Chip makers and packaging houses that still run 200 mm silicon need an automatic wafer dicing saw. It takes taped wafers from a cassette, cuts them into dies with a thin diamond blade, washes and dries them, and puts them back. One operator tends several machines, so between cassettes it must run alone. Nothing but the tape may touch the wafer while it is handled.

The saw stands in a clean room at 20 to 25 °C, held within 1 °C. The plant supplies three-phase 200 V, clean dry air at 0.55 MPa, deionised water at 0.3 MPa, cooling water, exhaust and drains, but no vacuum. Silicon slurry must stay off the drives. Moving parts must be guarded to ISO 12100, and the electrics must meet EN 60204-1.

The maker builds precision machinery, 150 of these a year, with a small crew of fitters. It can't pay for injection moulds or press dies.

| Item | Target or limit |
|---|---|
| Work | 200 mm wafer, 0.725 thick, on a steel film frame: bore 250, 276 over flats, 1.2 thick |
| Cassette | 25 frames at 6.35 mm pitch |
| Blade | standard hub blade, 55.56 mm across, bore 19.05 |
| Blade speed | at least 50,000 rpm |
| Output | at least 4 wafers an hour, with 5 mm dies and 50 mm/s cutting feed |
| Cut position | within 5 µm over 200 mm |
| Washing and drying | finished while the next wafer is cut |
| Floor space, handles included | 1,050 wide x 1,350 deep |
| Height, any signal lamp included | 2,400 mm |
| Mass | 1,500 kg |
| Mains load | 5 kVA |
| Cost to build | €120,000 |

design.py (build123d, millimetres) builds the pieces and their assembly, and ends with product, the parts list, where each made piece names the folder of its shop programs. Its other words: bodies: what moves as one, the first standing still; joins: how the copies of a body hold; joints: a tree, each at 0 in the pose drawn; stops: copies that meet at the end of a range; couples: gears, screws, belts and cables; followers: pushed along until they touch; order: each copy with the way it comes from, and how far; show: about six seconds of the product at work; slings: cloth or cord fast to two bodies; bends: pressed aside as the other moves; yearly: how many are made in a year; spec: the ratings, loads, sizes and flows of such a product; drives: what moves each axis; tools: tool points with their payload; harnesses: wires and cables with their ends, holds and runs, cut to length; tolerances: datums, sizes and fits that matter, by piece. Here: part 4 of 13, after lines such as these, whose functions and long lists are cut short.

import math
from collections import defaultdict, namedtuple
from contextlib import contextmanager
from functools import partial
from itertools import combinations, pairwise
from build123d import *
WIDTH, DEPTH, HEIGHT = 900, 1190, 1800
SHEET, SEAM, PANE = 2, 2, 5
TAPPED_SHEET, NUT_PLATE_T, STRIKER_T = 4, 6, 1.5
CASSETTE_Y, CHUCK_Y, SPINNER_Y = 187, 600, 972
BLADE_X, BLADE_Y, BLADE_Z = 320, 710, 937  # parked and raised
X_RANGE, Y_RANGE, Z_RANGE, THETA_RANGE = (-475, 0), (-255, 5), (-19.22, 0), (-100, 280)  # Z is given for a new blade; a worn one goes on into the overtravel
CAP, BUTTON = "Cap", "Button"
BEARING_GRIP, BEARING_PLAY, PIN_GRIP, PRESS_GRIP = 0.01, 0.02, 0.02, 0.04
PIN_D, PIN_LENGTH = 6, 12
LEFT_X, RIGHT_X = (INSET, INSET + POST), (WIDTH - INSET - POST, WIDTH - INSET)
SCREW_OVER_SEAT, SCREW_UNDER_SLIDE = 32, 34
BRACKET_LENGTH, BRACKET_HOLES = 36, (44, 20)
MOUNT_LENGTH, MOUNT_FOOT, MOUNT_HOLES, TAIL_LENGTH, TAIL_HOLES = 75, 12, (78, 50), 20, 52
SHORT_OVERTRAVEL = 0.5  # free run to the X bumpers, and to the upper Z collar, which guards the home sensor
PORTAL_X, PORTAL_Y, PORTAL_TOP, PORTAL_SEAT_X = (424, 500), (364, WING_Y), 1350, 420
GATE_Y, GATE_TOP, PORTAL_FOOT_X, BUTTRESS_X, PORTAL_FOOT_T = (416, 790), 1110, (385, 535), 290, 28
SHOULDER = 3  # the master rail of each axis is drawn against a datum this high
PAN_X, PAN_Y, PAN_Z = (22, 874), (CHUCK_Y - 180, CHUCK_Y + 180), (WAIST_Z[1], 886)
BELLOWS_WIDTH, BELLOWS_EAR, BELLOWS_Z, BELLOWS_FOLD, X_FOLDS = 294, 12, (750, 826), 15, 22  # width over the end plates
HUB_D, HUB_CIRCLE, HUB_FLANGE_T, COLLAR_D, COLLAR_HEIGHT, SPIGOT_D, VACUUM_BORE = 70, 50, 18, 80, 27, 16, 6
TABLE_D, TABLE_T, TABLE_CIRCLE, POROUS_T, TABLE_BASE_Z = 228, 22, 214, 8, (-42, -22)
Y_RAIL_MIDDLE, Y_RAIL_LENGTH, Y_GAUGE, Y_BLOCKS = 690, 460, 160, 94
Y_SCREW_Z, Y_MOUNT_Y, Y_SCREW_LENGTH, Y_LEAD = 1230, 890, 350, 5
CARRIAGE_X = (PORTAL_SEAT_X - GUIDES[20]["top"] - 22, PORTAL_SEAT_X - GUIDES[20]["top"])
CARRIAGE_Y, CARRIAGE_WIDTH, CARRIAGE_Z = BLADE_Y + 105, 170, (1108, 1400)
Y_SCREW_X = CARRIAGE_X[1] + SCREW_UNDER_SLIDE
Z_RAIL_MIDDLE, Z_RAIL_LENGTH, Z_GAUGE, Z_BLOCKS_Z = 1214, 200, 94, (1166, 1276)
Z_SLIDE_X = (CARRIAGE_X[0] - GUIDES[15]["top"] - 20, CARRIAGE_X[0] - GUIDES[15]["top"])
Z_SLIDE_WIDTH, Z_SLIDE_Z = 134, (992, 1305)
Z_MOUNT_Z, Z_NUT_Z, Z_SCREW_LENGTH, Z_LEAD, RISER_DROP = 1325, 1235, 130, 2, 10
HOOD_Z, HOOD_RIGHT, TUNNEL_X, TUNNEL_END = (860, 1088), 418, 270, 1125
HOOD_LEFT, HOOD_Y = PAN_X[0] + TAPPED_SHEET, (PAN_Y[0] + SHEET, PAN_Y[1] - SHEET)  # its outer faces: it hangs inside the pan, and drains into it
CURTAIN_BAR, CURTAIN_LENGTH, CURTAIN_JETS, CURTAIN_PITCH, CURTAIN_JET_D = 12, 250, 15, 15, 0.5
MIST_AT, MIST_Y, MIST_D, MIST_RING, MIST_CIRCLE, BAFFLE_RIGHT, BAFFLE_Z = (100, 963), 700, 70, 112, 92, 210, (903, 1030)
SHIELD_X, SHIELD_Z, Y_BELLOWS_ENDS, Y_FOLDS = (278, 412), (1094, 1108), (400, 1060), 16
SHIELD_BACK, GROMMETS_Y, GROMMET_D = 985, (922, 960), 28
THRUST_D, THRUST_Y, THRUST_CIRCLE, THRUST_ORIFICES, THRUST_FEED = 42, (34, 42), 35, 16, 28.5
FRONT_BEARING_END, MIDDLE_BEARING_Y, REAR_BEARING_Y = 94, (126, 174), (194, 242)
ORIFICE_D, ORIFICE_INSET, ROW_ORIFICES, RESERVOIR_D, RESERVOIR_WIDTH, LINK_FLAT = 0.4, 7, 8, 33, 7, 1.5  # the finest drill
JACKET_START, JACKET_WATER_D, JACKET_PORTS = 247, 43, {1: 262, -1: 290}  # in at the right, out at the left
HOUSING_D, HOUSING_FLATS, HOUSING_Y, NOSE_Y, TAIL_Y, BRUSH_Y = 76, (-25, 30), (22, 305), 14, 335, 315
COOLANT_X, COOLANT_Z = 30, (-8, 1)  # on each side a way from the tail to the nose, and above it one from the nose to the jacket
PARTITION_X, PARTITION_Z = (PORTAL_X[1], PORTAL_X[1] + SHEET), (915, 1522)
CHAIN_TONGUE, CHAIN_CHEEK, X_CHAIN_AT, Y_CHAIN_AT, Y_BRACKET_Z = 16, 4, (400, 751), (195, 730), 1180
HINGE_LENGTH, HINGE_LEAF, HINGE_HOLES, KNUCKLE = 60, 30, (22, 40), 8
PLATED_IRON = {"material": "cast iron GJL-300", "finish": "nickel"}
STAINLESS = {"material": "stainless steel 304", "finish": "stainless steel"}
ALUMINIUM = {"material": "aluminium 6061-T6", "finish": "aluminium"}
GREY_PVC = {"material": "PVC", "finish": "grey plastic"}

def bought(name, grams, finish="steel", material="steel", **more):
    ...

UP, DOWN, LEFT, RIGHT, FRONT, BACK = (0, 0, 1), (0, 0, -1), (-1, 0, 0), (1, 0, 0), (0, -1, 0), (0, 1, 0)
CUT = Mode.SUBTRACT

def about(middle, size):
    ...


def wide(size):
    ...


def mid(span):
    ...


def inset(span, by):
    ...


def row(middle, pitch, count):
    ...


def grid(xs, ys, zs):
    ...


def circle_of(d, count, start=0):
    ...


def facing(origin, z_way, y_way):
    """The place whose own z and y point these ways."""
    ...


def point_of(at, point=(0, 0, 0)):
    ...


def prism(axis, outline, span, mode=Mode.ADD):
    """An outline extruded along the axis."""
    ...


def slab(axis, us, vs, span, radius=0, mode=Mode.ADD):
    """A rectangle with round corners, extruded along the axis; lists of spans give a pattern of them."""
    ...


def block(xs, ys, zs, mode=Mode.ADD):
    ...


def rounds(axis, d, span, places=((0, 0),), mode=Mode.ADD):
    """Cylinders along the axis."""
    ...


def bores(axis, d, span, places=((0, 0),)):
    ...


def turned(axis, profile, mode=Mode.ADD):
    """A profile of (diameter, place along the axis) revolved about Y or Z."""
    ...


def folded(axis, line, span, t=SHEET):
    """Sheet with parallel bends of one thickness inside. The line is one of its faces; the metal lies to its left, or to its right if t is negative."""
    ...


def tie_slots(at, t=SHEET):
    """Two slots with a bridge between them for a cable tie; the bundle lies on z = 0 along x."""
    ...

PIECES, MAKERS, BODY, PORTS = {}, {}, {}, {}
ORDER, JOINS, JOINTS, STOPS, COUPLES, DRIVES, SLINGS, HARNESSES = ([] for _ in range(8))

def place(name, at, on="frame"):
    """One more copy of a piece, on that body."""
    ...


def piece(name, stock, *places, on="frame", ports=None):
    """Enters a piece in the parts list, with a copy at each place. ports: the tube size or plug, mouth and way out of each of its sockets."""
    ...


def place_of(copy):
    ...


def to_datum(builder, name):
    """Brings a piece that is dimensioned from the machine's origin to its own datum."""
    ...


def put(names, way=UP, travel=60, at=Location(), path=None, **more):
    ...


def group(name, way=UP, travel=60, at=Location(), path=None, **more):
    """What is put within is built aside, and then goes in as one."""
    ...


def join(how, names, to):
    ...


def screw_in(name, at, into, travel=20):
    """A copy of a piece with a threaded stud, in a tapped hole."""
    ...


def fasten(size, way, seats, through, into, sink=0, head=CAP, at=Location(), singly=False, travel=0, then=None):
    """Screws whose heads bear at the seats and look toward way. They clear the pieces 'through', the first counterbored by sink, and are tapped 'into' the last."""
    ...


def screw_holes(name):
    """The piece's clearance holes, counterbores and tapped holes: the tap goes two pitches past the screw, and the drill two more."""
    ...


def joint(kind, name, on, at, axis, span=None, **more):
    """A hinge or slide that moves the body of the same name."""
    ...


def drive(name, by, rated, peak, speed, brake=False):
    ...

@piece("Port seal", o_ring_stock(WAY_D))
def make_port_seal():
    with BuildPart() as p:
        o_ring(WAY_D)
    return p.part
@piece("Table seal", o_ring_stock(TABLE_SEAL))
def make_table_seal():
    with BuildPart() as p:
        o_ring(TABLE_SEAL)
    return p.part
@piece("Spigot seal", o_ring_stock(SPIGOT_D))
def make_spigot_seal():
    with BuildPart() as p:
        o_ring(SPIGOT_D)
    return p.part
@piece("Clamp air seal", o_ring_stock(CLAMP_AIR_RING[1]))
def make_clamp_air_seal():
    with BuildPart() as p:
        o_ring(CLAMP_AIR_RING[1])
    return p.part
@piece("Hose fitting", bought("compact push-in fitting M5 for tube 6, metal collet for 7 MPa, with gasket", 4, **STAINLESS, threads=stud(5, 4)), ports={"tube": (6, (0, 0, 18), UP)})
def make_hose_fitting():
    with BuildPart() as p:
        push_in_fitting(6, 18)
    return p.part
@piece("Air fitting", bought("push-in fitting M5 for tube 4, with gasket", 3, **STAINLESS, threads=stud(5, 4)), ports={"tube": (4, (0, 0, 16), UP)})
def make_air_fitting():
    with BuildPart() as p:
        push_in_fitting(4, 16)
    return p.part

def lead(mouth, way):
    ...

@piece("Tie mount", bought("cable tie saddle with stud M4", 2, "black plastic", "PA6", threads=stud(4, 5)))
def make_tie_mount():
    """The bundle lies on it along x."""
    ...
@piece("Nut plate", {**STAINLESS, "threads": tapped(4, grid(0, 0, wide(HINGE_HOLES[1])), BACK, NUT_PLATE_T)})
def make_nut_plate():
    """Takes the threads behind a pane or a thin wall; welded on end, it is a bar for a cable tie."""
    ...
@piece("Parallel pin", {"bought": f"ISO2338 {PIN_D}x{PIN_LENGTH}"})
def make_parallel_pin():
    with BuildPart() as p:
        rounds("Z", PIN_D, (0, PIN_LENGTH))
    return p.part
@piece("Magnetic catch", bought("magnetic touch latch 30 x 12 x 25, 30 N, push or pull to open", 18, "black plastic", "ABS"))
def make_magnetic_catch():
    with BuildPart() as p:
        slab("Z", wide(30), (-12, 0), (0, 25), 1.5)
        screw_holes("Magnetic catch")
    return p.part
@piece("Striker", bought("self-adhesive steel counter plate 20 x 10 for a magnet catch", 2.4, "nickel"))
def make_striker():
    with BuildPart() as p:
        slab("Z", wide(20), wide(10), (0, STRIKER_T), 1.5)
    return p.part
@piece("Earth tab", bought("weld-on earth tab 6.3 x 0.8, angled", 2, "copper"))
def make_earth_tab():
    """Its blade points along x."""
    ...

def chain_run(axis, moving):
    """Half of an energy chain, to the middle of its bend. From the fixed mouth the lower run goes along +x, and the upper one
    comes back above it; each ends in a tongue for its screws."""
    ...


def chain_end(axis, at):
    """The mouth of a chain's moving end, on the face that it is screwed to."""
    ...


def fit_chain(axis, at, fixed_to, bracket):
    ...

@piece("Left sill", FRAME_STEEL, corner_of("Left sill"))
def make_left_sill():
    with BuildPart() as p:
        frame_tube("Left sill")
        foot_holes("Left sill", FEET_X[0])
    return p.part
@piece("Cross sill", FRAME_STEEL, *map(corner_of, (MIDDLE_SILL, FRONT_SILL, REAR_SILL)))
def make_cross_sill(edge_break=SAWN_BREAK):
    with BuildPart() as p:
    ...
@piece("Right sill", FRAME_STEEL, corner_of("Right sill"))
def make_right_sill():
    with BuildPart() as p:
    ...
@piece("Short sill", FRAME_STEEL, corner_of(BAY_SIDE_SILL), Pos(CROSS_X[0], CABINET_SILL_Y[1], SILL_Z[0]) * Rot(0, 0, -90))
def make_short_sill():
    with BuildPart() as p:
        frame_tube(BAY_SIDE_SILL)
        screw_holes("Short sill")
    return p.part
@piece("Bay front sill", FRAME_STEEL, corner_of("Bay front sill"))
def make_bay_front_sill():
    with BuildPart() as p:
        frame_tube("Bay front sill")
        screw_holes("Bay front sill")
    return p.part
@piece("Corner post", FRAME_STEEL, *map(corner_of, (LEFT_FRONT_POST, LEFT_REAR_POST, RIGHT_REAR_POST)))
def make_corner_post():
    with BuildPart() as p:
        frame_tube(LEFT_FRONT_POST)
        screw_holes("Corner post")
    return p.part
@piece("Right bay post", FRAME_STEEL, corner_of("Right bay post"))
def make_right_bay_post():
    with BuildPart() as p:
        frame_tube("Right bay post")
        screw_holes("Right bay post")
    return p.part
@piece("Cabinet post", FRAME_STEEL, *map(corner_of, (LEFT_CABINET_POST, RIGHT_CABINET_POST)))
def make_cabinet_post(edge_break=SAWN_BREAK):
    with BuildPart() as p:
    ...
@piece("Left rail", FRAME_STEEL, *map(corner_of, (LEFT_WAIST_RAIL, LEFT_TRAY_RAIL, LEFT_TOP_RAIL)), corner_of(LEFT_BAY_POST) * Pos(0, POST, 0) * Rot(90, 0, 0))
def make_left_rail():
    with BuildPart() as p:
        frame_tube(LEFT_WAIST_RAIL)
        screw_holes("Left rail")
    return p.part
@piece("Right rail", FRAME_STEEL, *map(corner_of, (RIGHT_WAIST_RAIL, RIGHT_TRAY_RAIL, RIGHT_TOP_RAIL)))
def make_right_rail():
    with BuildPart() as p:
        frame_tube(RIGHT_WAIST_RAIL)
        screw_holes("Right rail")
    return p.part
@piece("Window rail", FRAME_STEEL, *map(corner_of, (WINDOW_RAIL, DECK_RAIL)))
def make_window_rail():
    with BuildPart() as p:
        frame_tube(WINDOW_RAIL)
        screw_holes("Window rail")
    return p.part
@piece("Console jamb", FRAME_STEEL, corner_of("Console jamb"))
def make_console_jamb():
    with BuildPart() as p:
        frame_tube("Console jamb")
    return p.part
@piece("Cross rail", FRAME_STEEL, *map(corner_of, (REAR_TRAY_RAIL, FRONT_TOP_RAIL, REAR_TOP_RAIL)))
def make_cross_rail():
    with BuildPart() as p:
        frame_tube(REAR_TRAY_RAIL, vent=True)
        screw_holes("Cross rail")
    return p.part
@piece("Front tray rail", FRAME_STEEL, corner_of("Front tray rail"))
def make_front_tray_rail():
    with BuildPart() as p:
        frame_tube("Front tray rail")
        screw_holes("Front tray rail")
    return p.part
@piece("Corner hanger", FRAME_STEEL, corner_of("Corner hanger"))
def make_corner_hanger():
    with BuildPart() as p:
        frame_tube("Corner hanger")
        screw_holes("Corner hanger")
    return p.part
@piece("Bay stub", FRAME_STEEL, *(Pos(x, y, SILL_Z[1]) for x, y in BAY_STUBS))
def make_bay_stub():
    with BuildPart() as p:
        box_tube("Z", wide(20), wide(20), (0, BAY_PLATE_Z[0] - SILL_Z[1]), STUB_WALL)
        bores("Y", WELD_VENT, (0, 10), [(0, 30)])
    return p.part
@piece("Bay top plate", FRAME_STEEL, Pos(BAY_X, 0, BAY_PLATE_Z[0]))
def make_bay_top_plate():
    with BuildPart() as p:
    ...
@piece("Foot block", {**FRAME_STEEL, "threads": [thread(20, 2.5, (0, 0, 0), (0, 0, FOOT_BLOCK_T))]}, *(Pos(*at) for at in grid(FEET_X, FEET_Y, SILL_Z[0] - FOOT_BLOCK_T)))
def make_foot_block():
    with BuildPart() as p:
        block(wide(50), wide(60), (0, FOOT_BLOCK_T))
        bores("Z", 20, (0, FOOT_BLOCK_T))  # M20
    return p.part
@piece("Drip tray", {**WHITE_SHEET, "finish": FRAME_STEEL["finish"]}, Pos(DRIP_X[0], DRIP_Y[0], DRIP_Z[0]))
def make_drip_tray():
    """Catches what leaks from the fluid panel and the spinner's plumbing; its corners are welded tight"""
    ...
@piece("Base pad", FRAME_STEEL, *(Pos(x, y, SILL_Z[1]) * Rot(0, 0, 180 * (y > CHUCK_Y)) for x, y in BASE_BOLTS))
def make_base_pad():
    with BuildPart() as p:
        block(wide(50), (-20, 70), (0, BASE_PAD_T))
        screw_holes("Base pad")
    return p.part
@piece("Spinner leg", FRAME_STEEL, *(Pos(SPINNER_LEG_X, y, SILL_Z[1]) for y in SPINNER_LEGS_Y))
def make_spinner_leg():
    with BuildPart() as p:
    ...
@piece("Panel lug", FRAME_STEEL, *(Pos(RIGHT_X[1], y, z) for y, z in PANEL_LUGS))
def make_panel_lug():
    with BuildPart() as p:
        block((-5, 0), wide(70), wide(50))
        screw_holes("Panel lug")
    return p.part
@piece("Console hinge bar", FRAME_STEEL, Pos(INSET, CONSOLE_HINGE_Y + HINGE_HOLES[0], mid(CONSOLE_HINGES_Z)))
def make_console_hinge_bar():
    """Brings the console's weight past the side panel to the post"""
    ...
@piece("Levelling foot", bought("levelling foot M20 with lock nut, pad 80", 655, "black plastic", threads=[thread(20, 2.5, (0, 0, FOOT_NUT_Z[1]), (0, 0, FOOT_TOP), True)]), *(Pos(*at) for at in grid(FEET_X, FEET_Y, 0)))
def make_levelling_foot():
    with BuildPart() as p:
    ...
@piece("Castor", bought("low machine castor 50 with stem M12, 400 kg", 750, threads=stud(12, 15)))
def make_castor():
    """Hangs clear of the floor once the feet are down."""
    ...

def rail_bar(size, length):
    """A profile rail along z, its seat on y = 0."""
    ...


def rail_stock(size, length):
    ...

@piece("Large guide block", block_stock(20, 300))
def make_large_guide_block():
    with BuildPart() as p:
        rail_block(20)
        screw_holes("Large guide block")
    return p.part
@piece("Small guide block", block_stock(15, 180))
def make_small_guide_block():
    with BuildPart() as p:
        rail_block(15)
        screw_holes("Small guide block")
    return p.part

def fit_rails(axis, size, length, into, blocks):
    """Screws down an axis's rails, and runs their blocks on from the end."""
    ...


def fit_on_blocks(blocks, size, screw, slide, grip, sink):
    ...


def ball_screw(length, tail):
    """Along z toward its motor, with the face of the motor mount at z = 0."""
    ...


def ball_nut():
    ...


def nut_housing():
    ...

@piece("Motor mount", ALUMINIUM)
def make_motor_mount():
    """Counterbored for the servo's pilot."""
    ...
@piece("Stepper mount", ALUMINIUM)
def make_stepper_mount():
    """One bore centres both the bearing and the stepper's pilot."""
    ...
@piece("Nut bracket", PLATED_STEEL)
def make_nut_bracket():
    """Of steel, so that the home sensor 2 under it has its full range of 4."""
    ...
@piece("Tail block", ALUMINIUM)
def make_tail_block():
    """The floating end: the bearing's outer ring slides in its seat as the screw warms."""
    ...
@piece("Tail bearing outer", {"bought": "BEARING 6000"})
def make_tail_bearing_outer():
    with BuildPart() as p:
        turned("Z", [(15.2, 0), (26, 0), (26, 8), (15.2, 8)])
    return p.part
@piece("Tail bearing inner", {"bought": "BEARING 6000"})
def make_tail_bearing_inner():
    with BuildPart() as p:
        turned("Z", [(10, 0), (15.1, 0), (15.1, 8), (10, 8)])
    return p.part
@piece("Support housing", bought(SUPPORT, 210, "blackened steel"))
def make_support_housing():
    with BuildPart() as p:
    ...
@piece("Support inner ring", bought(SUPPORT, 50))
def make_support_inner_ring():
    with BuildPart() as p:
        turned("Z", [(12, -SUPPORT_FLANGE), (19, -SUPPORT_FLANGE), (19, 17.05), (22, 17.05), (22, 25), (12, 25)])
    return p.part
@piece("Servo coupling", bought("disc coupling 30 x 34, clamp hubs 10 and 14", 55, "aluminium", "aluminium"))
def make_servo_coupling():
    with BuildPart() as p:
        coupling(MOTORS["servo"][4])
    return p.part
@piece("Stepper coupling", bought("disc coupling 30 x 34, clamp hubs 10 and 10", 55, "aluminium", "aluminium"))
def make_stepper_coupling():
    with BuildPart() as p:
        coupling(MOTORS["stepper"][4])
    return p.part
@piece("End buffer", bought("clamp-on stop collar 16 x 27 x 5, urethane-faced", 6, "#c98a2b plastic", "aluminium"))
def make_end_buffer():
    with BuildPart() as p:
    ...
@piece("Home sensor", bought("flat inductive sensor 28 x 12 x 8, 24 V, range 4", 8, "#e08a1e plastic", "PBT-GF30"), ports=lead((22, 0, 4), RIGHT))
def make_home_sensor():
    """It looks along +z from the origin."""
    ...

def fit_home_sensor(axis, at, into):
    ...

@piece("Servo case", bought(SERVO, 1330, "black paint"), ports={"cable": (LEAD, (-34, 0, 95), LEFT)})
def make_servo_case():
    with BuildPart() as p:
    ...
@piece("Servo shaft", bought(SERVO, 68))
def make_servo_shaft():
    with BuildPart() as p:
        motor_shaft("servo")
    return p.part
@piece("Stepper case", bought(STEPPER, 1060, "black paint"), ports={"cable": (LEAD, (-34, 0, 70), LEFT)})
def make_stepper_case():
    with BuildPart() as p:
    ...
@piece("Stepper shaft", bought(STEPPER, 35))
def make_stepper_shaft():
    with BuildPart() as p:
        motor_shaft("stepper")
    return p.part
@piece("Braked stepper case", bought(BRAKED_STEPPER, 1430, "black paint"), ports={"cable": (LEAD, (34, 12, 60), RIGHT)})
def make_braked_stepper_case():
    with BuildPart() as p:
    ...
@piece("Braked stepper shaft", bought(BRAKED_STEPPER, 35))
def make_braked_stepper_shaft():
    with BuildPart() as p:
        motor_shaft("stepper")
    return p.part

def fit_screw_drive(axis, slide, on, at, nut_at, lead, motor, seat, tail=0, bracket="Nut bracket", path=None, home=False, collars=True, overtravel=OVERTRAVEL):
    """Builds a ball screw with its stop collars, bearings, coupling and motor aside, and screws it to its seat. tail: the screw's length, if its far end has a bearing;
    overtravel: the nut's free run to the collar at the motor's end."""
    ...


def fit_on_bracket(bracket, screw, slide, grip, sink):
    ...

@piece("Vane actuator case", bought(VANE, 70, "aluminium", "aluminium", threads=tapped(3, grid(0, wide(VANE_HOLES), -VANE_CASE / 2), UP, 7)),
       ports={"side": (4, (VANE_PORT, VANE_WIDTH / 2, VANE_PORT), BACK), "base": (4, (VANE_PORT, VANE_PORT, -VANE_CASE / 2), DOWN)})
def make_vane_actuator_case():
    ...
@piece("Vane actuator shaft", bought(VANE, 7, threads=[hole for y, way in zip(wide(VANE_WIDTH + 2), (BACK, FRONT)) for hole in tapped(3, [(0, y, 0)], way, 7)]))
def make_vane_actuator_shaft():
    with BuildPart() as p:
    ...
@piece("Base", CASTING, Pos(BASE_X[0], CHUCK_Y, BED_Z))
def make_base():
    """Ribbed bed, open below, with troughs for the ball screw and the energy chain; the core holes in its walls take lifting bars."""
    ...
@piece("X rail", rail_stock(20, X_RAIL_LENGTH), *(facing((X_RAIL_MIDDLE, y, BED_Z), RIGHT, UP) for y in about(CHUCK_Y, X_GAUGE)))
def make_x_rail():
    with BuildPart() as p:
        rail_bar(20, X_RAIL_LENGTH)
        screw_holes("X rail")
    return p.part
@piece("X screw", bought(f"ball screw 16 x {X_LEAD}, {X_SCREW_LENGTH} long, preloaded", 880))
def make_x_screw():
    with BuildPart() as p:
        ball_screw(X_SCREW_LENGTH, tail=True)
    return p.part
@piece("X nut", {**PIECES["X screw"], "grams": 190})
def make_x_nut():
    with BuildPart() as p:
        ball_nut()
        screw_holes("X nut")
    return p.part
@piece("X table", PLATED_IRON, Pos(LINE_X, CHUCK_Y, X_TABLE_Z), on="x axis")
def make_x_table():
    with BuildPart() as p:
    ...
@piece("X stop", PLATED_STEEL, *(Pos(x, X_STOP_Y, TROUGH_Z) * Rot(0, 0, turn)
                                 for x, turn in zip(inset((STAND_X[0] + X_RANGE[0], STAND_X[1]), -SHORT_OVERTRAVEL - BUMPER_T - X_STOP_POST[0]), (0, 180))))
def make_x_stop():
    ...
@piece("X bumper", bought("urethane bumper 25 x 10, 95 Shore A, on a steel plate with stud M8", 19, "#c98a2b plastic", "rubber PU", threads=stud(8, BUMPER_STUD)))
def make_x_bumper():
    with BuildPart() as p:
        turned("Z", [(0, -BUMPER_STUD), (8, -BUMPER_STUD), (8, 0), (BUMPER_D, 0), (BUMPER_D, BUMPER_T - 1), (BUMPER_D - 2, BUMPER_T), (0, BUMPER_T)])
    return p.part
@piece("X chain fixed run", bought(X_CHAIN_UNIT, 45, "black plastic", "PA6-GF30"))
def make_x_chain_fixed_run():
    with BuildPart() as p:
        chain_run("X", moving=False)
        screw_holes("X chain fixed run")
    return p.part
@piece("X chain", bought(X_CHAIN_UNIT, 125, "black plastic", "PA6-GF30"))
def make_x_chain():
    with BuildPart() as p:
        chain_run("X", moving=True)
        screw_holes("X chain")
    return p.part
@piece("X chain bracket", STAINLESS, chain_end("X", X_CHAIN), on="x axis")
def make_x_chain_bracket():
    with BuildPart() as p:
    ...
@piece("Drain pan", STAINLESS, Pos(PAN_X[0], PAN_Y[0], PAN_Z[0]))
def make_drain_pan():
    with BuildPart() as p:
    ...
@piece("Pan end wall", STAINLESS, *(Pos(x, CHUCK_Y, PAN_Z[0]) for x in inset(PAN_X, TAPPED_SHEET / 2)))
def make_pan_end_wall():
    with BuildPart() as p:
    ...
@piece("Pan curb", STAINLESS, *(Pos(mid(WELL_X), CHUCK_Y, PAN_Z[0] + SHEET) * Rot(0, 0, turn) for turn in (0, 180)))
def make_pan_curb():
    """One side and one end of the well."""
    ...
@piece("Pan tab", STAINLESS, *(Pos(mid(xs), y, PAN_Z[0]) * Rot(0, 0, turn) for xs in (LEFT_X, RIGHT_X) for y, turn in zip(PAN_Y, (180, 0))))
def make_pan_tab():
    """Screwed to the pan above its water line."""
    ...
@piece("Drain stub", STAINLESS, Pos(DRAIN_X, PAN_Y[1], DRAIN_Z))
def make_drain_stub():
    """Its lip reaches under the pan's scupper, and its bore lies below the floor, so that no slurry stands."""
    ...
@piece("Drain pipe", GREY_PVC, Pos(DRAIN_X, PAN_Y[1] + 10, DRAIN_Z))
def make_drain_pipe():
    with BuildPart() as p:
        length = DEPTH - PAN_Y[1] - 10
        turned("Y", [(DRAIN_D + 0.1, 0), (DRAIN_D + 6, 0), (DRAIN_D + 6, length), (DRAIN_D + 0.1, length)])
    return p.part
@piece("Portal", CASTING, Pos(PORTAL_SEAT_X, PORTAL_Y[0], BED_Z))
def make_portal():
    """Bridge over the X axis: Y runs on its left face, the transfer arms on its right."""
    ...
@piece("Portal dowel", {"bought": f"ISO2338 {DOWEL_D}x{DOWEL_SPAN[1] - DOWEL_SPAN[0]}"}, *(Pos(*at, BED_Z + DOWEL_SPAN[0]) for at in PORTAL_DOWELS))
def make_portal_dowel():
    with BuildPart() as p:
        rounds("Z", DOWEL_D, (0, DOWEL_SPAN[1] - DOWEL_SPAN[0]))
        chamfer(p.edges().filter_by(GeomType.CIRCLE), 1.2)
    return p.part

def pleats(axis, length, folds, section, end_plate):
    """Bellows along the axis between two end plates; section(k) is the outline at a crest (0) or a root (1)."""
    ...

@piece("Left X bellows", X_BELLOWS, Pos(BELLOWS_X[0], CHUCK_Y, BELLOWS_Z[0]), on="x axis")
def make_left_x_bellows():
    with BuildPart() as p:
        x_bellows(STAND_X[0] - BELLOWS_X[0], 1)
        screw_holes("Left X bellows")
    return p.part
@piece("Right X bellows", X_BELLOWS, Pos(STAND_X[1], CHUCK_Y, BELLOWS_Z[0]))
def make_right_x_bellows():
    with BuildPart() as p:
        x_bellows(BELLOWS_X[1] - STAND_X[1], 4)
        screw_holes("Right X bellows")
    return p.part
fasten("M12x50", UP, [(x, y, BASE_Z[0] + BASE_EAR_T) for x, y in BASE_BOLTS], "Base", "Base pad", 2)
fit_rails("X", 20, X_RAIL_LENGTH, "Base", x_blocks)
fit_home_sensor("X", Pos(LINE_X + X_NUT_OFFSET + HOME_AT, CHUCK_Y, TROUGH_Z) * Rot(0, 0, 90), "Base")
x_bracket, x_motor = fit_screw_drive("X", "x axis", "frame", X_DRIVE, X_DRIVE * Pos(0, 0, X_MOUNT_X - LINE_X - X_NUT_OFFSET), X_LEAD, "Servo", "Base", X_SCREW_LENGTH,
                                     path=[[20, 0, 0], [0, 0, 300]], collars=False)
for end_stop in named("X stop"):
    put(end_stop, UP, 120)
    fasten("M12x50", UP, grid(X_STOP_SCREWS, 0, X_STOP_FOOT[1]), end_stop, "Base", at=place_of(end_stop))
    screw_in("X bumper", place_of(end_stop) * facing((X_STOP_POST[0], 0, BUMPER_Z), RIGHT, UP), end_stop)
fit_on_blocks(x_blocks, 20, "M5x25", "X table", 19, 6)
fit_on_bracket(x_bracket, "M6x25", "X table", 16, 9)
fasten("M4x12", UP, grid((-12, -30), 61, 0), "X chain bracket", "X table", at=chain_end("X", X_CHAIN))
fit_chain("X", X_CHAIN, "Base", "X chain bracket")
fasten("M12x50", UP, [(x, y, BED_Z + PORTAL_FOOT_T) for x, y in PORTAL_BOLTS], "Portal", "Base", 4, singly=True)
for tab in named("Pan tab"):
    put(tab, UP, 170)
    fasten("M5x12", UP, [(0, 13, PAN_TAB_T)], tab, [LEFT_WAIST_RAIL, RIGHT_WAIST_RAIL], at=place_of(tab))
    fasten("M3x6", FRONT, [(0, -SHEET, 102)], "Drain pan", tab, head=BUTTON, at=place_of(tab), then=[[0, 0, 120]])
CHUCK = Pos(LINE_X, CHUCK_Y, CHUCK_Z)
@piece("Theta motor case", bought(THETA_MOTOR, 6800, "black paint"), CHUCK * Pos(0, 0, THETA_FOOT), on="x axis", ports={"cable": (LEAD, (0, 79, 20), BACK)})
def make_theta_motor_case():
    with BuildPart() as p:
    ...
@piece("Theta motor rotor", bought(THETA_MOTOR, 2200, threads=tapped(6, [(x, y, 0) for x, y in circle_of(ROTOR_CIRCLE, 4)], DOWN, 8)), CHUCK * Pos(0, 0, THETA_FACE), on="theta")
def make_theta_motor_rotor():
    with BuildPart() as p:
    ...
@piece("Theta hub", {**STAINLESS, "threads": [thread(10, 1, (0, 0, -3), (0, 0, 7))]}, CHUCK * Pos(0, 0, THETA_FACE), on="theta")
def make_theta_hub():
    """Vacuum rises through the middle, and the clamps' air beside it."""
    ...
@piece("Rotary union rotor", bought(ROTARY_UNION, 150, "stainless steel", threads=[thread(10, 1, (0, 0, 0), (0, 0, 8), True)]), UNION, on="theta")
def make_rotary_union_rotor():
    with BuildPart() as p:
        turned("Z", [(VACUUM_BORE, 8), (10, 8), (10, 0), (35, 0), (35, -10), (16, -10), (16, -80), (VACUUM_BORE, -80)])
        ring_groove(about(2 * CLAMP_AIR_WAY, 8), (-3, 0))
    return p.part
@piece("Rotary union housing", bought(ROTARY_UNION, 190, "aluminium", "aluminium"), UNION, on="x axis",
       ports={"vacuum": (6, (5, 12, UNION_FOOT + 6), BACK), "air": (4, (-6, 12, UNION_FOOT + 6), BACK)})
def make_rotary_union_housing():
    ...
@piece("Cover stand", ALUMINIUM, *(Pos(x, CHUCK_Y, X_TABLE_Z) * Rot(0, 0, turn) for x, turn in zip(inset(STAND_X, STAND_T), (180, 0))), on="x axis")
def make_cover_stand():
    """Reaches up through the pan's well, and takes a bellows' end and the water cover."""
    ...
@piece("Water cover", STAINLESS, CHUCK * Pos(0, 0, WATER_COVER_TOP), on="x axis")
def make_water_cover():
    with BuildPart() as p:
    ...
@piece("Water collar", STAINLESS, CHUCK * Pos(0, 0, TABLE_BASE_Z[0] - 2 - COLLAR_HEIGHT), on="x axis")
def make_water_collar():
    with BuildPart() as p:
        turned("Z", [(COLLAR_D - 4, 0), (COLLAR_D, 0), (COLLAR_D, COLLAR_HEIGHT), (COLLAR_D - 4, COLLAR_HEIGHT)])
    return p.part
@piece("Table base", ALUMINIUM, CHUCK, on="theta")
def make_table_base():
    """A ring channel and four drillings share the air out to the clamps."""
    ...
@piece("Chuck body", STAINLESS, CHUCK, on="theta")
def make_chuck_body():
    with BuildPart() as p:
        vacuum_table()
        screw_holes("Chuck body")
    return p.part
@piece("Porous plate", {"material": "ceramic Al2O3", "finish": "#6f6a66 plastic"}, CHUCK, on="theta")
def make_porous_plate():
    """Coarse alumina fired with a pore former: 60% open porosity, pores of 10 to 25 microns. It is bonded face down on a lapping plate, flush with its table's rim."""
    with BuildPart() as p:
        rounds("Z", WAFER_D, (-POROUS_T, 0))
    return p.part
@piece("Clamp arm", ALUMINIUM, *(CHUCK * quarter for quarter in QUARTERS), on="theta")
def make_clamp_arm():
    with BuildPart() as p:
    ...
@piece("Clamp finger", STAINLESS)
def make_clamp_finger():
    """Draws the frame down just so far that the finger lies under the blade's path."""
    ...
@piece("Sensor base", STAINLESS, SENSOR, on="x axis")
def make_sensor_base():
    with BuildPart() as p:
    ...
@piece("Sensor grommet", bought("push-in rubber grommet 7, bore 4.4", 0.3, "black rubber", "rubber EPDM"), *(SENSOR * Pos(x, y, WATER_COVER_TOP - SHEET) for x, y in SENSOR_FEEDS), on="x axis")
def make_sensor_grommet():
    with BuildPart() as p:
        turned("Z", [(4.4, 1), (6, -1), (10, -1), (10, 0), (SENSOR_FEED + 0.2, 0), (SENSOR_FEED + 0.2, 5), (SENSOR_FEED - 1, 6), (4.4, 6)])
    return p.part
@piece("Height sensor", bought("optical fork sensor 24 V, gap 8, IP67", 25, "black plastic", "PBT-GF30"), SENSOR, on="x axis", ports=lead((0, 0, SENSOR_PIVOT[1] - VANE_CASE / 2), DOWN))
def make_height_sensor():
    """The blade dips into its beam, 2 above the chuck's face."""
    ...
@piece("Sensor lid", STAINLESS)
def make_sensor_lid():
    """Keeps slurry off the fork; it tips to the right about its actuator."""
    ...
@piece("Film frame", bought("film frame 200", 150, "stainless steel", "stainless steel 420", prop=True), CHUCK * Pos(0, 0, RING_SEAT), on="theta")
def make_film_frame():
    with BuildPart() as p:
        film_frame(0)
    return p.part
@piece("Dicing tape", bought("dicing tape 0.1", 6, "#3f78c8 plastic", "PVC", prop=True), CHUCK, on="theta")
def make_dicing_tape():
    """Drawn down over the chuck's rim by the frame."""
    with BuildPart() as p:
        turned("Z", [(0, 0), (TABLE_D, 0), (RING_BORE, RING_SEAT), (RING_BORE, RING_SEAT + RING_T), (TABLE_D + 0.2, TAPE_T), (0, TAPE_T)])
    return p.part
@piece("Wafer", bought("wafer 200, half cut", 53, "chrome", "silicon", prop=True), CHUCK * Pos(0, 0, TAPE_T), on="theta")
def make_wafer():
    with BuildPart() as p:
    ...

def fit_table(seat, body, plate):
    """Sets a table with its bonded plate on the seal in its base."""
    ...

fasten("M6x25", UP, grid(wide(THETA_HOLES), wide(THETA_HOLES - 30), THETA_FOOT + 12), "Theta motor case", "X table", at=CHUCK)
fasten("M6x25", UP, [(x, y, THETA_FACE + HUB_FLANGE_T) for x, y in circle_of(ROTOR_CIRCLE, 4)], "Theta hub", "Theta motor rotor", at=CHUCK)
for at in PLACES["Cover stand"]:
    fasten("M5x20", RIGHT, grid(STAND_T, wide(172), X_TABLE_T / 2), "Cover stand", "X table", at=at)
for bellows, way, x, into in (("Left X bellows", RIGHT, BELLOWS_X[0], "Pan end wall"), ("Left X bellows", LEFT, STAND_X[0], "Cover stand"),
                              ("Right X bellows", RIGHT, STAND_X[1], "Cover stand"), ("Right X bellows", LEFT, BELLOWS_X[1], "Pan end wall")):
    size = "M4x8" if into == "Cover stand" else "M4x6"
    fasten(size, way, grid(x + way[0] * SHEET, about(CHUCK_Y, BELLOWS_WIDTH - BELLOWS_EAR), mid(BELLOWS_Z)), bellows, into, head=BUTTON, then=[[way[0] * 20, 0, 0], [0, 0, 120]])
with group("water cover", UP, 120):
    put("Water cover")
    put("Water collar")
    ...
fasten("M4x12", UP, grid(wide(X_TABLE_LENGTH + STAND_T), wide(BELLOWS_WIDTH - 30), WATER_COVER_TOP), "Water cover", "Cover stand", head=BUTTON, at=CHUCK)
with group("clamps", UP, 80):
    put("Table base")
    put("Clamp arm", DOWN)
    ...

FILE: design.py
fasten("M5x20", UP, [(x, y, TABLE_BASE_Z[0] + 12) for x, y in circle_of(HUB_CIRCLE, 4, 45)], "Table base", "Theta hub", 8, at=CHUCK)
fit_table(CHUCK * Pos(0, 0, TABLE_BASE_Z[1]), "Chuck body", "Porous plate-1")
fasten("M4x20", UP, [(x, y, -10) for x, y in circle_of(TABLE_CIRCLE, 4, 45)], "Chuck body", "Table base", 10, at=CHUCK)
SLINGS += [["Left X bellows-1", "frame", "x axis"], ["Right X bellows-1", "frame", "x axis"]]
with group("work", UP, 30):
    put("Film frame")
    put("Dicing tape")
    put("Wafer")
join("glue", ["Film frame", "Wafer"], "Dicing tape")
join("rests", "Film frame", "Clamp arm")  # as loaded; in the cut the vacuum and the clamps hold it


# ======== Cutting chamber hood
SHIELD_Y = (CARRIAGE_Y - CARRIAGE_WIDTH / 2, SHIELD_BACK)
Y_CHAIN_UNIT = "energy chain 30 x 62 inside, R75, 13 links, with end brackets"
Y_CHAIN = Pos(*Y_CHAIN_AT, HOOD_Z[1] + TAPPED_SHEET) * Rot(0, 0, -90)
Y_LANES = (-13, 13)  # cables and hoses, side by side in the chain
Y_TIES = Y_CHAIN * Pos(-68, 0, 0), chain_end("Y", Y_CHAIN) * Pos(-30, 0, 0)
MIST = Pos(MIST_AT[0], MIST_Y, MIST_AT[1])
TUNNEL_TIE = facing((TUNNEL_X - NUT_PLATE_T, 1010, 930), LEFT, UP)
PAN_NUTS = facing((HOOD_RIGHT - 60, PAN_Y[1], HOOD_Z[0] + 12), RIGHT, BACK)
TUNNEL_NUTS = TUNNEL_TIE * facing((0, HINGE_HOLES[1] / 2, -NUT_PLATE_T), BACK, UP)
CURTAIN = Pos(HOOD_RIGHT + SHEET + CURTAIN_BAR / 2, CHUCK_Y, PARTITION_Z[0] + CURTAIN_BAR / 2)


@piece("Chamber wall", STAINLESS, Pos(HOOD_LEFT, PORTAL_Y[0], HOOD_Z[0]))
def make_chamber_wall():
    with BuildPart() as p:
        front, back = HOOD_Y
        folded("Z", [(LEFT_X[1], PORTAL_Y[0]), (LEFT_X[1], front), (HOOD_LEFT, front), (HOOD_LEFT, back), (HOOD_RIGHT, back)], HOOD_Z, -SHEET)
        block(about(LEFT_X[1], 4 * SHEET), (PORTAL_Y[0], front + SHEET), (HOOD_Z[0], PAN_Z[1]), CUT)  # steps over the pan's rim
        block((TUNNEL_X + 2 * SHEET, HOOD_RIGHT), (back - SHEET, back), (PAN_Z[1] + SHEET, HOOD_Z[1]), CUT)
        bores("Y", MIST_D + 0.4, (back - SHEET, back), [MIST_AT])
        to_datum(p, "Chamber wall")
        screw_holes("Chamber wall")
    return p.part


@piece("Chamber side wall", STAINLESS, Pos(HOOD_RIGHT, PORTAL_Y[0], PAN_Z[1]))
def make_chamber_side_wall():
    """Keeps the spray off the portal and the Y axis; the chuck passes under it"""
    with BuildPart() as p:
        span = (HOOD_RIGHT, HOOD_RIGHT + SHEET)
        block(span, (PORTAL_Y[0], GATE_Y[1]), (PAN_Z[1], HOOD_Z[1] + TAPPED_SHEET))
        slab("X", inset(HOOD_Y, SHEET), (HOOD_Z[0], PARTITION_Z[0]), span, 4, CUT)
        to_datum(p, "Chamber side wall")
    return p.part


@piece("Air curtain", STAINLESS, CURTAIN)
def make_air_curtain():
    """Its jets hold the mist in the chamber, and blow the wafer clear before the microscope and on its way out"""
    with BuildPart() as p:
        block(wide(CURTAIN_BAR), wide(CURTAIN_LENGTH), wide(CURTAIN_BAR))
        bores("Y", 4.2, (10 - CURTAIN_LENGTH / 2, CURTAIN_LENGTH / 2))
        bores("Z", CURTAIN_JET_D, (-CURTAIN_BAR / 2, 0), [(0, y) for y in row(0, CURTAIN_PITCH, CURTAIN_JETS)])
        screw_holes("Air curtain")
    return p.part


@piece("Spindle tunnel", STAINLESS, Pos(TUNNEL_X, HOOD_Y[1], PAN_Z[1]))
def make_spindle_tunnel():
    with BuildPart() as p:
        width, length, height = HOOD_RIGHT - SHEET - TUNNEL_X, TUNNEL_END - HOOD_Y[1], HOOD_Z[1] - PAN_Z[1]
        folded("Y", [(0, height), (0, 0), (width, 0)], (0, length))
        block((width - SHEET, width), (length - SHEET, length), (0, SHEET), CUT)
        screw_holes("Spindle tunnel")
    return p.part


@piece("Tunnel end", STAINLESS, Pos(TUNNEL_X, HOOD_Y[1], PAN_Z[1]))
def make_tunnel_end():
    """The tunnel's rear and right walls."""
    with BuildPart() as p:
        width, length = HOOD_RIGHT - TUNNEL_X, TUNNEL_END + SHEET - HOOD_Y[1]
        folded("Z", [(width, 0), (width, length), (0, length)], (0, HOOD_Z[1] - PAN_Z[1]))
    return p.part


@piece("Chamber roof", STAINLESS, Pos(HOOD_LEFT, PORTAL_Y[0], HOOD_Z[1]))
def make_chamber_roof():
    with BuildPart() as p:
        left, (front, back), end, span = HOOD_LEFT, HOOD_Y, TUNNEL_END + SHEET, (HOOD_Z[1], HOOD_Z[1] + TAPPED_SHEET)
        prism("Z", [(left, front), (LEFT_X[1], front), (LEFT_X[1], PORTAL_Y[0]), (HOOD_RIGHT, PORTAL_Y[0]), (HOOD_RIGHT, end), (TUNNEL_X, end), (TUNNEL_X, back + 35, 5), (Y_CHAIN_AT[0] - 35, back + 35, 5), (Y_CHAIN_AT[0] - 35, back), (left, back)], span)
        for lane in Y_LANES:
            tie_slots(Y_TIES[0] * Pos(0, lane, 0), TAPPED_SHEET)
        slab("Z", inset(Z_SLIDE_X, -10), (SHIELD_Y[0] + Y_RANGE[0], SHIELD_Y[1] - Y_RANGE[1]), span, 6, CUT)
        to_datum(p, "Chamber roof")
        screw_holes("Chamber roof")
    return p.part

@piece("Bellows stop", STAINLESS, *(Pos(SHIELD_X[0], y, HOOD_Z[1] + TAPPED_SHEET) for y in inset(Y_BELLOWS_ENDS, -TAPPED_SHEET / 2)))
def make_bellows_stop():
    with BuildPart() as p:
        block((0, SHIELD_X[1] - SHIELD_X[0]), wide(TAPPED_SHEET), (0, SHIELD_Z[1] - HOOD_Z[1] - TAPPED_SHEET))
        screw_holes("Bellows stop")
    return p.part


@piece("Mist baffle", STAINLESS, Pos(HOOD_LEFT + SHEET, MIST_Y, BAFFLE_Z[0]))
def make_mist_baffle():
    with BuildPart() as p:
        folded("X", [(MIST_Y, BAFFLE_Z[0]), (MIST_Y, BAFFLE_Z[1]), (HOOD_Y[1] - 2 * SHEET, BAFFLE_Z[1])], (HOOD_LEFT + SHEET, BAFFLE_RIGHT), -TAPPED_SHEET)
        bores("Y", MIST_D + 0.4, (MIST_Y, MIST_Y + TAPPED_SHEET), [MIST_AT])
        to_datum(p, "Mist baffle")
        screw_holes("Mist baffle")
    return p.part


@piece("Mist ring", STAINLESS, MIST)
def make_mist_ring():
    with BuildPart() as p:
        turned("Y", [(MIST_D - 4, 0), (MIST_RING, 0), (MIST_RING, -3), (MIST_RING - 2, -4), (MIST_D - 4, -4)])
        screw_holes("Mist ring")
    return p.part


@piece("Exhaust duct", GREY_PVC, MIST)
def make_exhaust_duct():
    """Passes through the hood's wall and the baffle, up to the mist ring."""
    with BuildPart() as p:
        rounds("Y", MIST_D, (0, DEPTH - MIST_Y))
        bores("Y", MIST_D - 4, (0, DEPTH - MIST_Y))
    return p.part


def weld_nuts(at, wall):
    plate = place("Nut plate", at)
    put(plate, BACK, 10, at)
    join("weld", plate, wall)


weld_nuts(PAN_NUTS, "Drain pan")
with group("hood", path=[[0, 0, 30], [-450, 0, 0]]):
    put("Chamber wall")
    put("Mist baffle", FRONT, 150)
    put("Spindle tunnel", BACK, 100)
    put("Tunnel end", BACK, 400)
    put("Chamber roof")
    put("Bellows stop")
    put("Chamber side wall", RIGHT)
    put("Air curtain", RIGHT)
    curtain_fitting = screw_in("Hose fitting", CURTAIN * facing((0, CURTAIN_LENGTH / 2, 0), BACK, RIGHT), "Air curtain")
    weld_nuts(TUNNEL_NUTS, "Spindle tunnel")
    put("Mist ring", FRONT)
    fasten("M5x12", FRONT, [(x, -4, z) for x, z in circle_of(MIST_CIRCLE, 4)], "Mist ring", "Mist baffle", at=MIST)
join("weld", ["Mist baffle", "Spindle tunnel", "Chamber roof"], "Chamber wall")
join("weld", ["Tunnel end", "Chamber roof"], "Spindle tunnel")
join("weld", ["Bellows stop", "Tunnel end"], "Chamber roof")
join("weld", ["Chamber roof", "Tunnel end", "Air curtain"], "Chamber side wall")
fasten("M4x6", RIGHT, grid(HOOD_LEFT + SHEET, about(CHUCK_Y, 220), HOOD_Z[0] + 12), "Chamber wall", "Pan end wall", head=BUTTON, then=[[60, -50, 0], [0, 0, 80], [0, -500, 0]])
fasten("M4x12", FRONT, grid(0, -2 * SHEET, wide(HINGE_HOLES[1])), ["Chamber wall", "Drain pan"], "Nut plate", head=BUTTON, at=PAN_NUTS, travel=14, then=[[200, 0, 0], [0, 0, 200]])


# ======== Y and Z axes
Y_DRIVE = facing((Y_SCREW_X, Y_MOUNT_Y, Y_SCREW_Z), BACK, LEFT)
Z_SCREW_X = Z_SLIDE_X[0] - SCREW_UNDER_SLIDE
Z_DATUM_PINS = [(-(Z_GAUGE + 15 + PIN_D) / 2, z - CARRIAGE_Z[0]) for z in about(Z_RAIL_MIDDLE, Z_RAIL_LENGTH - 12)]  # beside the front Z rail
Y_SCALE = "linear encoder 270 travel, 0.1 micron"
Y_BELLOWS = bought("flat way cover bellows 110 x 14, 60 to 340 long, PU-coated fabric with end plates", 50, "black fabric", "fabric")


def y_bellows(length, t):
    def strip(xs, low, top):
        return [(xs[0], low), (xs[1], low), (xs[1], top), (xs[0], top)]
    plate, height = (0, SHIELD_X[1] - SHIELD_X[0]), SHIELD_Z[1] - SHIELD_Z[0]
    pleats("Y", length, Y_FOLDS, lambda root: strip(inset(plate, BELLOWS_EAR), *((0, t) if root else (height - t, height))), strip(plate, 0, height))


@piece("Y rail", rail_stock(20, Y_RAIL_LENGTH), *(facing((PORTAL_SEAT_X, Y_RAIL_MIDDLE, z), BACK, LEFT) for z in about(Y_SCREW_Z, Y_GAUGE)))
def make_y_rail():
    with BuildPart() as p:
        rail_bar(20, Y_RAIL_LENGTH)
        screw_holes("Y rail")
    return p.part


@piece("Y screw", bought(f"ball screw 16 x {Y_LEAD}, preloaded, length to order", 590))
def make_y_screw():
    with BuildPart() as p:
        ball_screw(Y_SCREW_LENGTH, tail=True)
    return p.part


@piece("Ball nut", {**PIECES["Y screw"], "grams": 190})
def make_ball_nut():
    """Of the Y axis and of the elevator."""
    with BuildPart() as p:
        ball_nut()
        screw_holes("Ball nut")
    return p.part


@piece("Y carriage", PLATED_IRON, Pos(CARRIAGE_X[0], CARRIAGE_Y, CARRIAGE_Z[0]), on="y axis")
def make_y_carriage():
    with BuildPart() as p:
        slab("X", wide(CARRIAGE_WIDTH), (0, CARRIAGE_Z[1] - CARRIAGE_Z[0]), (0, CARRIAGE_X[1] - CARRIAGE_X[0]), 4)
        bores("X", PIN_D + PIN_GRIP, (0, CARRIAGE_X[1] - CARRIAGE_X[0]), Z_DATUM_PINS)
        screw_holes("Y carriage")
    return p.part


@piece("Y shield", ALUMINIUM, Pos(SHIELD_X[0], CARRIAGE_Y, SHIELD_Z[0]), on="y axis")
def make_y_shield():
    """Shuts the roof's slot round the Z slide, between the two bellows; the cutting head's hoses and cables go down through it."""
    with BuildPart() as p:
        block(SHIELD_X, SHIELD_Y, SHIELD_Z)
        slab("Z", inset(Z_SLIDE_X, -2), about(CARRIAGE_Y, Z_SLIDE_WIDTH + 4), SHIELD_Z, 4, CUT)
        bores("Z", GROMMET_D, SHIELD_Z, [(mid(Z_SLIDE_X), y) for y in GROMMETS_Y])
        to_datum(p, "Y shield")
        screw_holes("Y shield")
    return p.part


@piece("Shield grommet", bought("rubber grommet 28, bore 20", 7, "black rubber", "rubber EPDM"), *(Pos(mid(Z_SLIDE_X), y, SHIELD_Z[1]) for y in GROMMETS_Y), on="y axis")
def make_shield_grommet():
    with BuildPart() as p:
        turned("Z", [(20, -8), (25, -13), (GROMMET_D - 1, -13), (GROMMET_D + 0.4, -11), (GROMMET_D + 0.4, 0), (GROMMET_D + 6, 0), (GROMMET_D + 4, 3), (23, 3), (20, 0)])
    return p.part


@piece("Y chain fixed run", bought(Y_CHAIN_UNIT, 120, "black plastic", "PA6-GF30"))
def make_y_chain_fixed_run():
    with BuildPart() as p:
        chain_run("Y", moving=False)
        screw_holes("Y chain fixed run")
    return p.part


@piece("Y chain", bought(Y_CHAIN_UNIT, 210, "black plastic", "PA6-GF30"))
def make_y_chain():
    with BuildPart() as p:
        chain_run("Y", moving=True)
        screw_holes("Y chain")
    return p.part


@piece("Y chain bracket", STAINLESS, Pos(CARRIAGE_X[1], CARRIAGE_Y + CARRIAGE_WIDTH / 2, Y_BRACKET_Z), on="y axis")
def make_y_chain_bracket():
    with BuildPart() as p:
        (x, mouth, top), back, t = point_of(chain_end("Y", Y_CHAIN)), CARRIAGE_Y + CARRIAGE_WIDTH / 2, TAPPED_SHEET
        folded("X", [(mouth, top), (back + t, top), (back + t, Y_BRACKET_Z)], about(x, 80), -t)
        slab("Y", (x, CARRIAGE_X[1]), (Y_BRACKET_Z, top - 10), (back, back + t), 3)
        for lane in Y_LANES:
            tie_slots(Y_TIES[1] * Pos(0, lane, 0), t)
        to_datum(p, "Y chain bracket")
        screw_holes("Y chain bracket")
    return p.part


@piece("Y scale", bought(Y_SCALE, 330, "aluminium", "aluminium"), Pos(PORTAL_X[0], Y_RAIL_MIDDLE, PORTAL_TOP))
def make_y_scale():
    with BuildPart() as p:
        prism("Y", [(0, 0), (26, 0), (26, 5), (12, 5), (12, 26), (0, 26)], wide(340))
        screw_holes("Y scale")
    return p.part


@piece("Y scale head", bought(Y_SCALE, 70, "black paint", "aluminium"), Pos(CARRIAGE_X[1], CARRIAGE_Y, PORTAL_TOP + 14), on="y axis", ports=lead((18, 20, 0), BACK))
def make_y_scale_head():
    with BuildPart() as p:
        block((0, PORTAL_X[0] - CARRIAGE_X[1] - 1), wide(40), wide(20))
        block((0, 5), wide(68), wide(20))
        screw_holes("Y scale head")
    return p.part


@piece("Front Y bellows", Y_BELLOWS, Pos(SHIELD_X[0], Y_BELLOWS_ENDS[0], SHIELD_Z[0]))
def make_front_y_bellows():
    with BuildPart() as p:
        y_bellows(SHIELD_Y[0] - Y_BELLOWS_ENDS[0], 1)
        screw_holes("Front Y bellows")
    return p.part


@piece("Rear Y bellows", Y_BELLOWS, Pos(SHIELD_X[0], SHIELD_Y[1], SHIELD_Z[0]))
def make_rear_y_bellows():
    with BuildPart() as p:
        y_bellows(Y_BELLOWS_ENDS[1] - SHIELD_Y[1], 3)
        screw_holes("Rear Y bellows")
    return p.part


@piece("Z rail", rail_stock(15, Z_RAIL_LENGTH), *(facing((CARRIAGE_X[0], y, Z_RAIL_MIDDLE), UP, LEFT) for y in about(CARRIAGE_Y, Z_GAUGE)), on="y axis")
def make_z_rail():
    with BuildPart() as p:
        rail_bar(15, Z_RAIL_LENGTH)
        screw_holes("Z rail")
    return p.part


@piece("Z screw", bought(f"ball screw 16 x {Z_LEAD}, {Z_SCREW_LENGTH} long, preloaded", 240))
def make_z_screw():
    with BuildPart() as p:
        ball_screw(Z_SCREW_LENGTH, tail=False)
    return p.part


@piece("Z nut", {**PIECES["Z screw"], "grams": 190})
def make_z_nut():
    with BuildPart() as p:
        ball_nut()
        screw_holes("Z nut")
    return p.part


@piece("Z nut bracket", ALUMINIUM)
def make_z_nut_bracket():
    with BuildPart() as p:
        nut_housing()
        screw_holes("Z nut bracket")
    return p.part


@piece("Z slide", STAINLESS, Pos(Z_SLIDE_X[0], CARRIAGE_Y, Z_SLIDE_Z[0]), on="z axis")
def make_z_slide():
    with BuildPart() as p:
        slab("X", wide(Z_SLIDE_WIDTH), (0, Z_SLIDE_Z[1] - Z_SLIDE_Z[0]), (0, Z_SLIDE_X[1] - Z_SLIDE_X[0]), 4)
        screw_holes("Z slide")
    return p.part


@piece("Z motor riser", ALUMINIUM, Pos(Z_SCREW_X + SCREW_OVER_SEAT, CARRIAGE_Y, Z_MOUNT_Z), on="y axis")
def make_z_motor_riser():
    with BuildPart() as p:
        block((0, CARRIAGE_X[0] - Z_SCREW_X - SCREW_OVER_SEAT), wide(96), (-RISER_DROP, MOUNT_LENGTH))
        screw_holes("Z motor riser")
    return p.part


joint("slide", "y axis", "frame", (CARRIAGE_X[1], CARRIAGE_Y, Y_SCREW_Z), BACK, Y_RANGE)
joint("slide", "z axis", "y axis", (Z_SLIDE_X[1], CARRIAGE_Y, mid(Z_BLOCKS_Z)), UP, Z_RANGE)
y_blocks = [place("Large guide block", facing(at, BACK, LEFT), "y axis") for at in grid(PORTAL_SEAT_X, about(CARRIAGE_Y, Y_BLOCKS), about(Y_SCREW_Z, Y_GAUGE))]
fit_rails("Y", 20, Y_RAIL_LENGTH, "Portal", y_blocks)
y_bracket, y_motor = fit_screw_drive("Y", "y axis", "frame", Y_DRIVE, Y_DRIVE * Pos(0, 0, CARRIAGE_Y - Y_MOUNT_Y), Y_LEAD, "Stepper", "Portal", Y_SCREW_LENGTH, home=True)
drive("y axis", y_motor, 900, 1300, 200)
put("Y scale")
fasten("M4x12", UP, grid(19, wide(300), 5), "Y scale", "Portal", at=place_of("Y scale-1"))
with group("Y carriage", LEFT, 420):
    put("Y carriage")
    z_pins = [place("Parallel pin", place_of("Y carriage-1") * facing((-SHOULDER, y, z), RIGHT, UP), "y axis") for y, z in Z_DATUM_PINS]
    put(z_pins, LEFT, 15)
    join("glue", z_pins, "Y carriage")
    put("Y shield", DOWN)
    fasten("M5x20", DOWN, grid(mid(CARRIAGE_X), about(CARRIAGE_Y, 150), SHIELD_Z[0] + 6), "Y shield", "Y carriage", 6)
    put("Shield grommet")
    join("press", "Shield grommet", "Y shield")
    put("Y chain bracket", BACK)
    fasten("M5x12", BACK, grid(mid(CARRIAGE_X) - CARRIAGE_X[1], TAPPED_SHEET, (11, 41)), "Y chain bracket", "Y carriage", at=place_of("Y chain bracket-1"))
    put("Y scale head", RIGHT)
    fasten("M4x12", RIGHT, grid(5, wide(56), 0), "Y scale head", "Y carriage", at=place_of("Y scale head-1"))
fit_on_blocks(y_blocks, 20, "M5x20", "Y carriage", 14, 8)
fit_on_bracket(y_bracket, "M6x25", "Y carriage", 15, 7)
z_blocks = [place("Small guide block", facing(at, UP, LEFT), "z axis") for at in grid(CARRIAGE_X[0], about(CARRIAGE_Y, Z_GAUGE), Z_BLOCKS_Z)]
fit_rails("Z", 15, Z_RAIL_LENGTH, "Y carriage", z_blocks)
put("Z slide", UP, 420)
fit_on_blocks(z_blocks, 15, "M4x20", "Z slide", 14, 6)
with group("Z motor riser", UP, 100):
    put("Z motor riser")
    fit_home_sensor("Z", facing((mid(Z_SLIDE_X), CARRIAGE_Y, Z_MOUNT_Z - RISER_DROP), DOWN, RIGHT), "Z motor riser")
    z_home_tie = screw_in("Tie mount", place_of("Z motor riser-1") * facing((22, 48, 30), BACK, RIGHT), "Z motor riser")
fasten("M6x65", LEFT, grid(7, wide(36), about(MOUNT_LENGTH / 2 + 2, 50)), "Z motor riser", "Y carriage", 7, at=place_of("Z motor riser-1"))
z_bracket, z_motor = fit_screw_drive("Z", "z axis", "y axis", facing((Z_SCREW_X, CARRIAGE_Y, Z_MOUNT_Z), UP, LEFT), facing((Z_SCREW_X, CARRIAGE_Y, Z_NUT_Z), UP, RIGHT),
                                     Z_LEAD, "Braked stepper", "Z motor riser", bracket="Z nut bracket", overtravel=SHORT_OVERTRAVEL)
fasten("M6x65", FRONT, grid(wide(BRACKET_HOLES[0]), -22, wide(BRACKET_HOLES[1])), z_bracket, "Z slide", at=place_of(z_bracket))
drive("z axis", z_motor, 2000, 3300, 50, brake=True)
put(["Front Y bellows", "Rear Y bellows"], LEFT, 420)
for bellows, way, y, into in (("Front Y bellows", BACK, Y_BELLOWS_ENDS[0], "Bellows stop"), ("Front Y bellows", FRONT, SHIELD_Y[0], "Y shield"),
                              ("Rear Y bellows", BACK, SHIELD_Y[1], "Y shield"), ("Rear Y bellows", FRONT, Y_BELLOWS_ENDS[1], "Bellows stop")):
    size = "M4x8" if into == "Y shield" else "M4x6"
    fasten(size, way, grid(inset(SHIELD_X, BELLOWS_EAR / 2), y + way[1] * SHEET, mid(SHIELD_Z)), bellows, into, head=BUTTON, then=[[0, 0, 14]])
SLINGS += [["Front Y bellows-1", "frame", "y axis"], ["Rear Y bellows-1", "frame", "y axis"]]
fit_chain("Y", Y_CHAIN, "Chamber roof", "Y chain bracket")
tunnel_tie = screw_in("Tie mount", TUNNEL_TIE * Rot(0, 0, 65), "Nut plate")


# ======== Air-bearing spindle and microscope
HEAD = Pos(BLADE_X, BLADE_Y, BLADE_Z)
JOURNALS_Y = [(THRUST_Y[1], FRONT_BEARING_END), MIDDLE_BEARING_Y, REAR_BEARING_Y]
AIR_FEEDS = [THRUST_FEED, *(front + ORIFICE_INSET for front, _ in JOURNALS_Y)]
COOLANT_WAYS = [(side * COOLANT_X, COOLANT_Z[0]) for side in JACKET_PORTS]
JACKET_Y = (JACKET_START, HOUSING_Y[1])
JACKET_SEALS_Y = inset(JACKET_Y, 4)
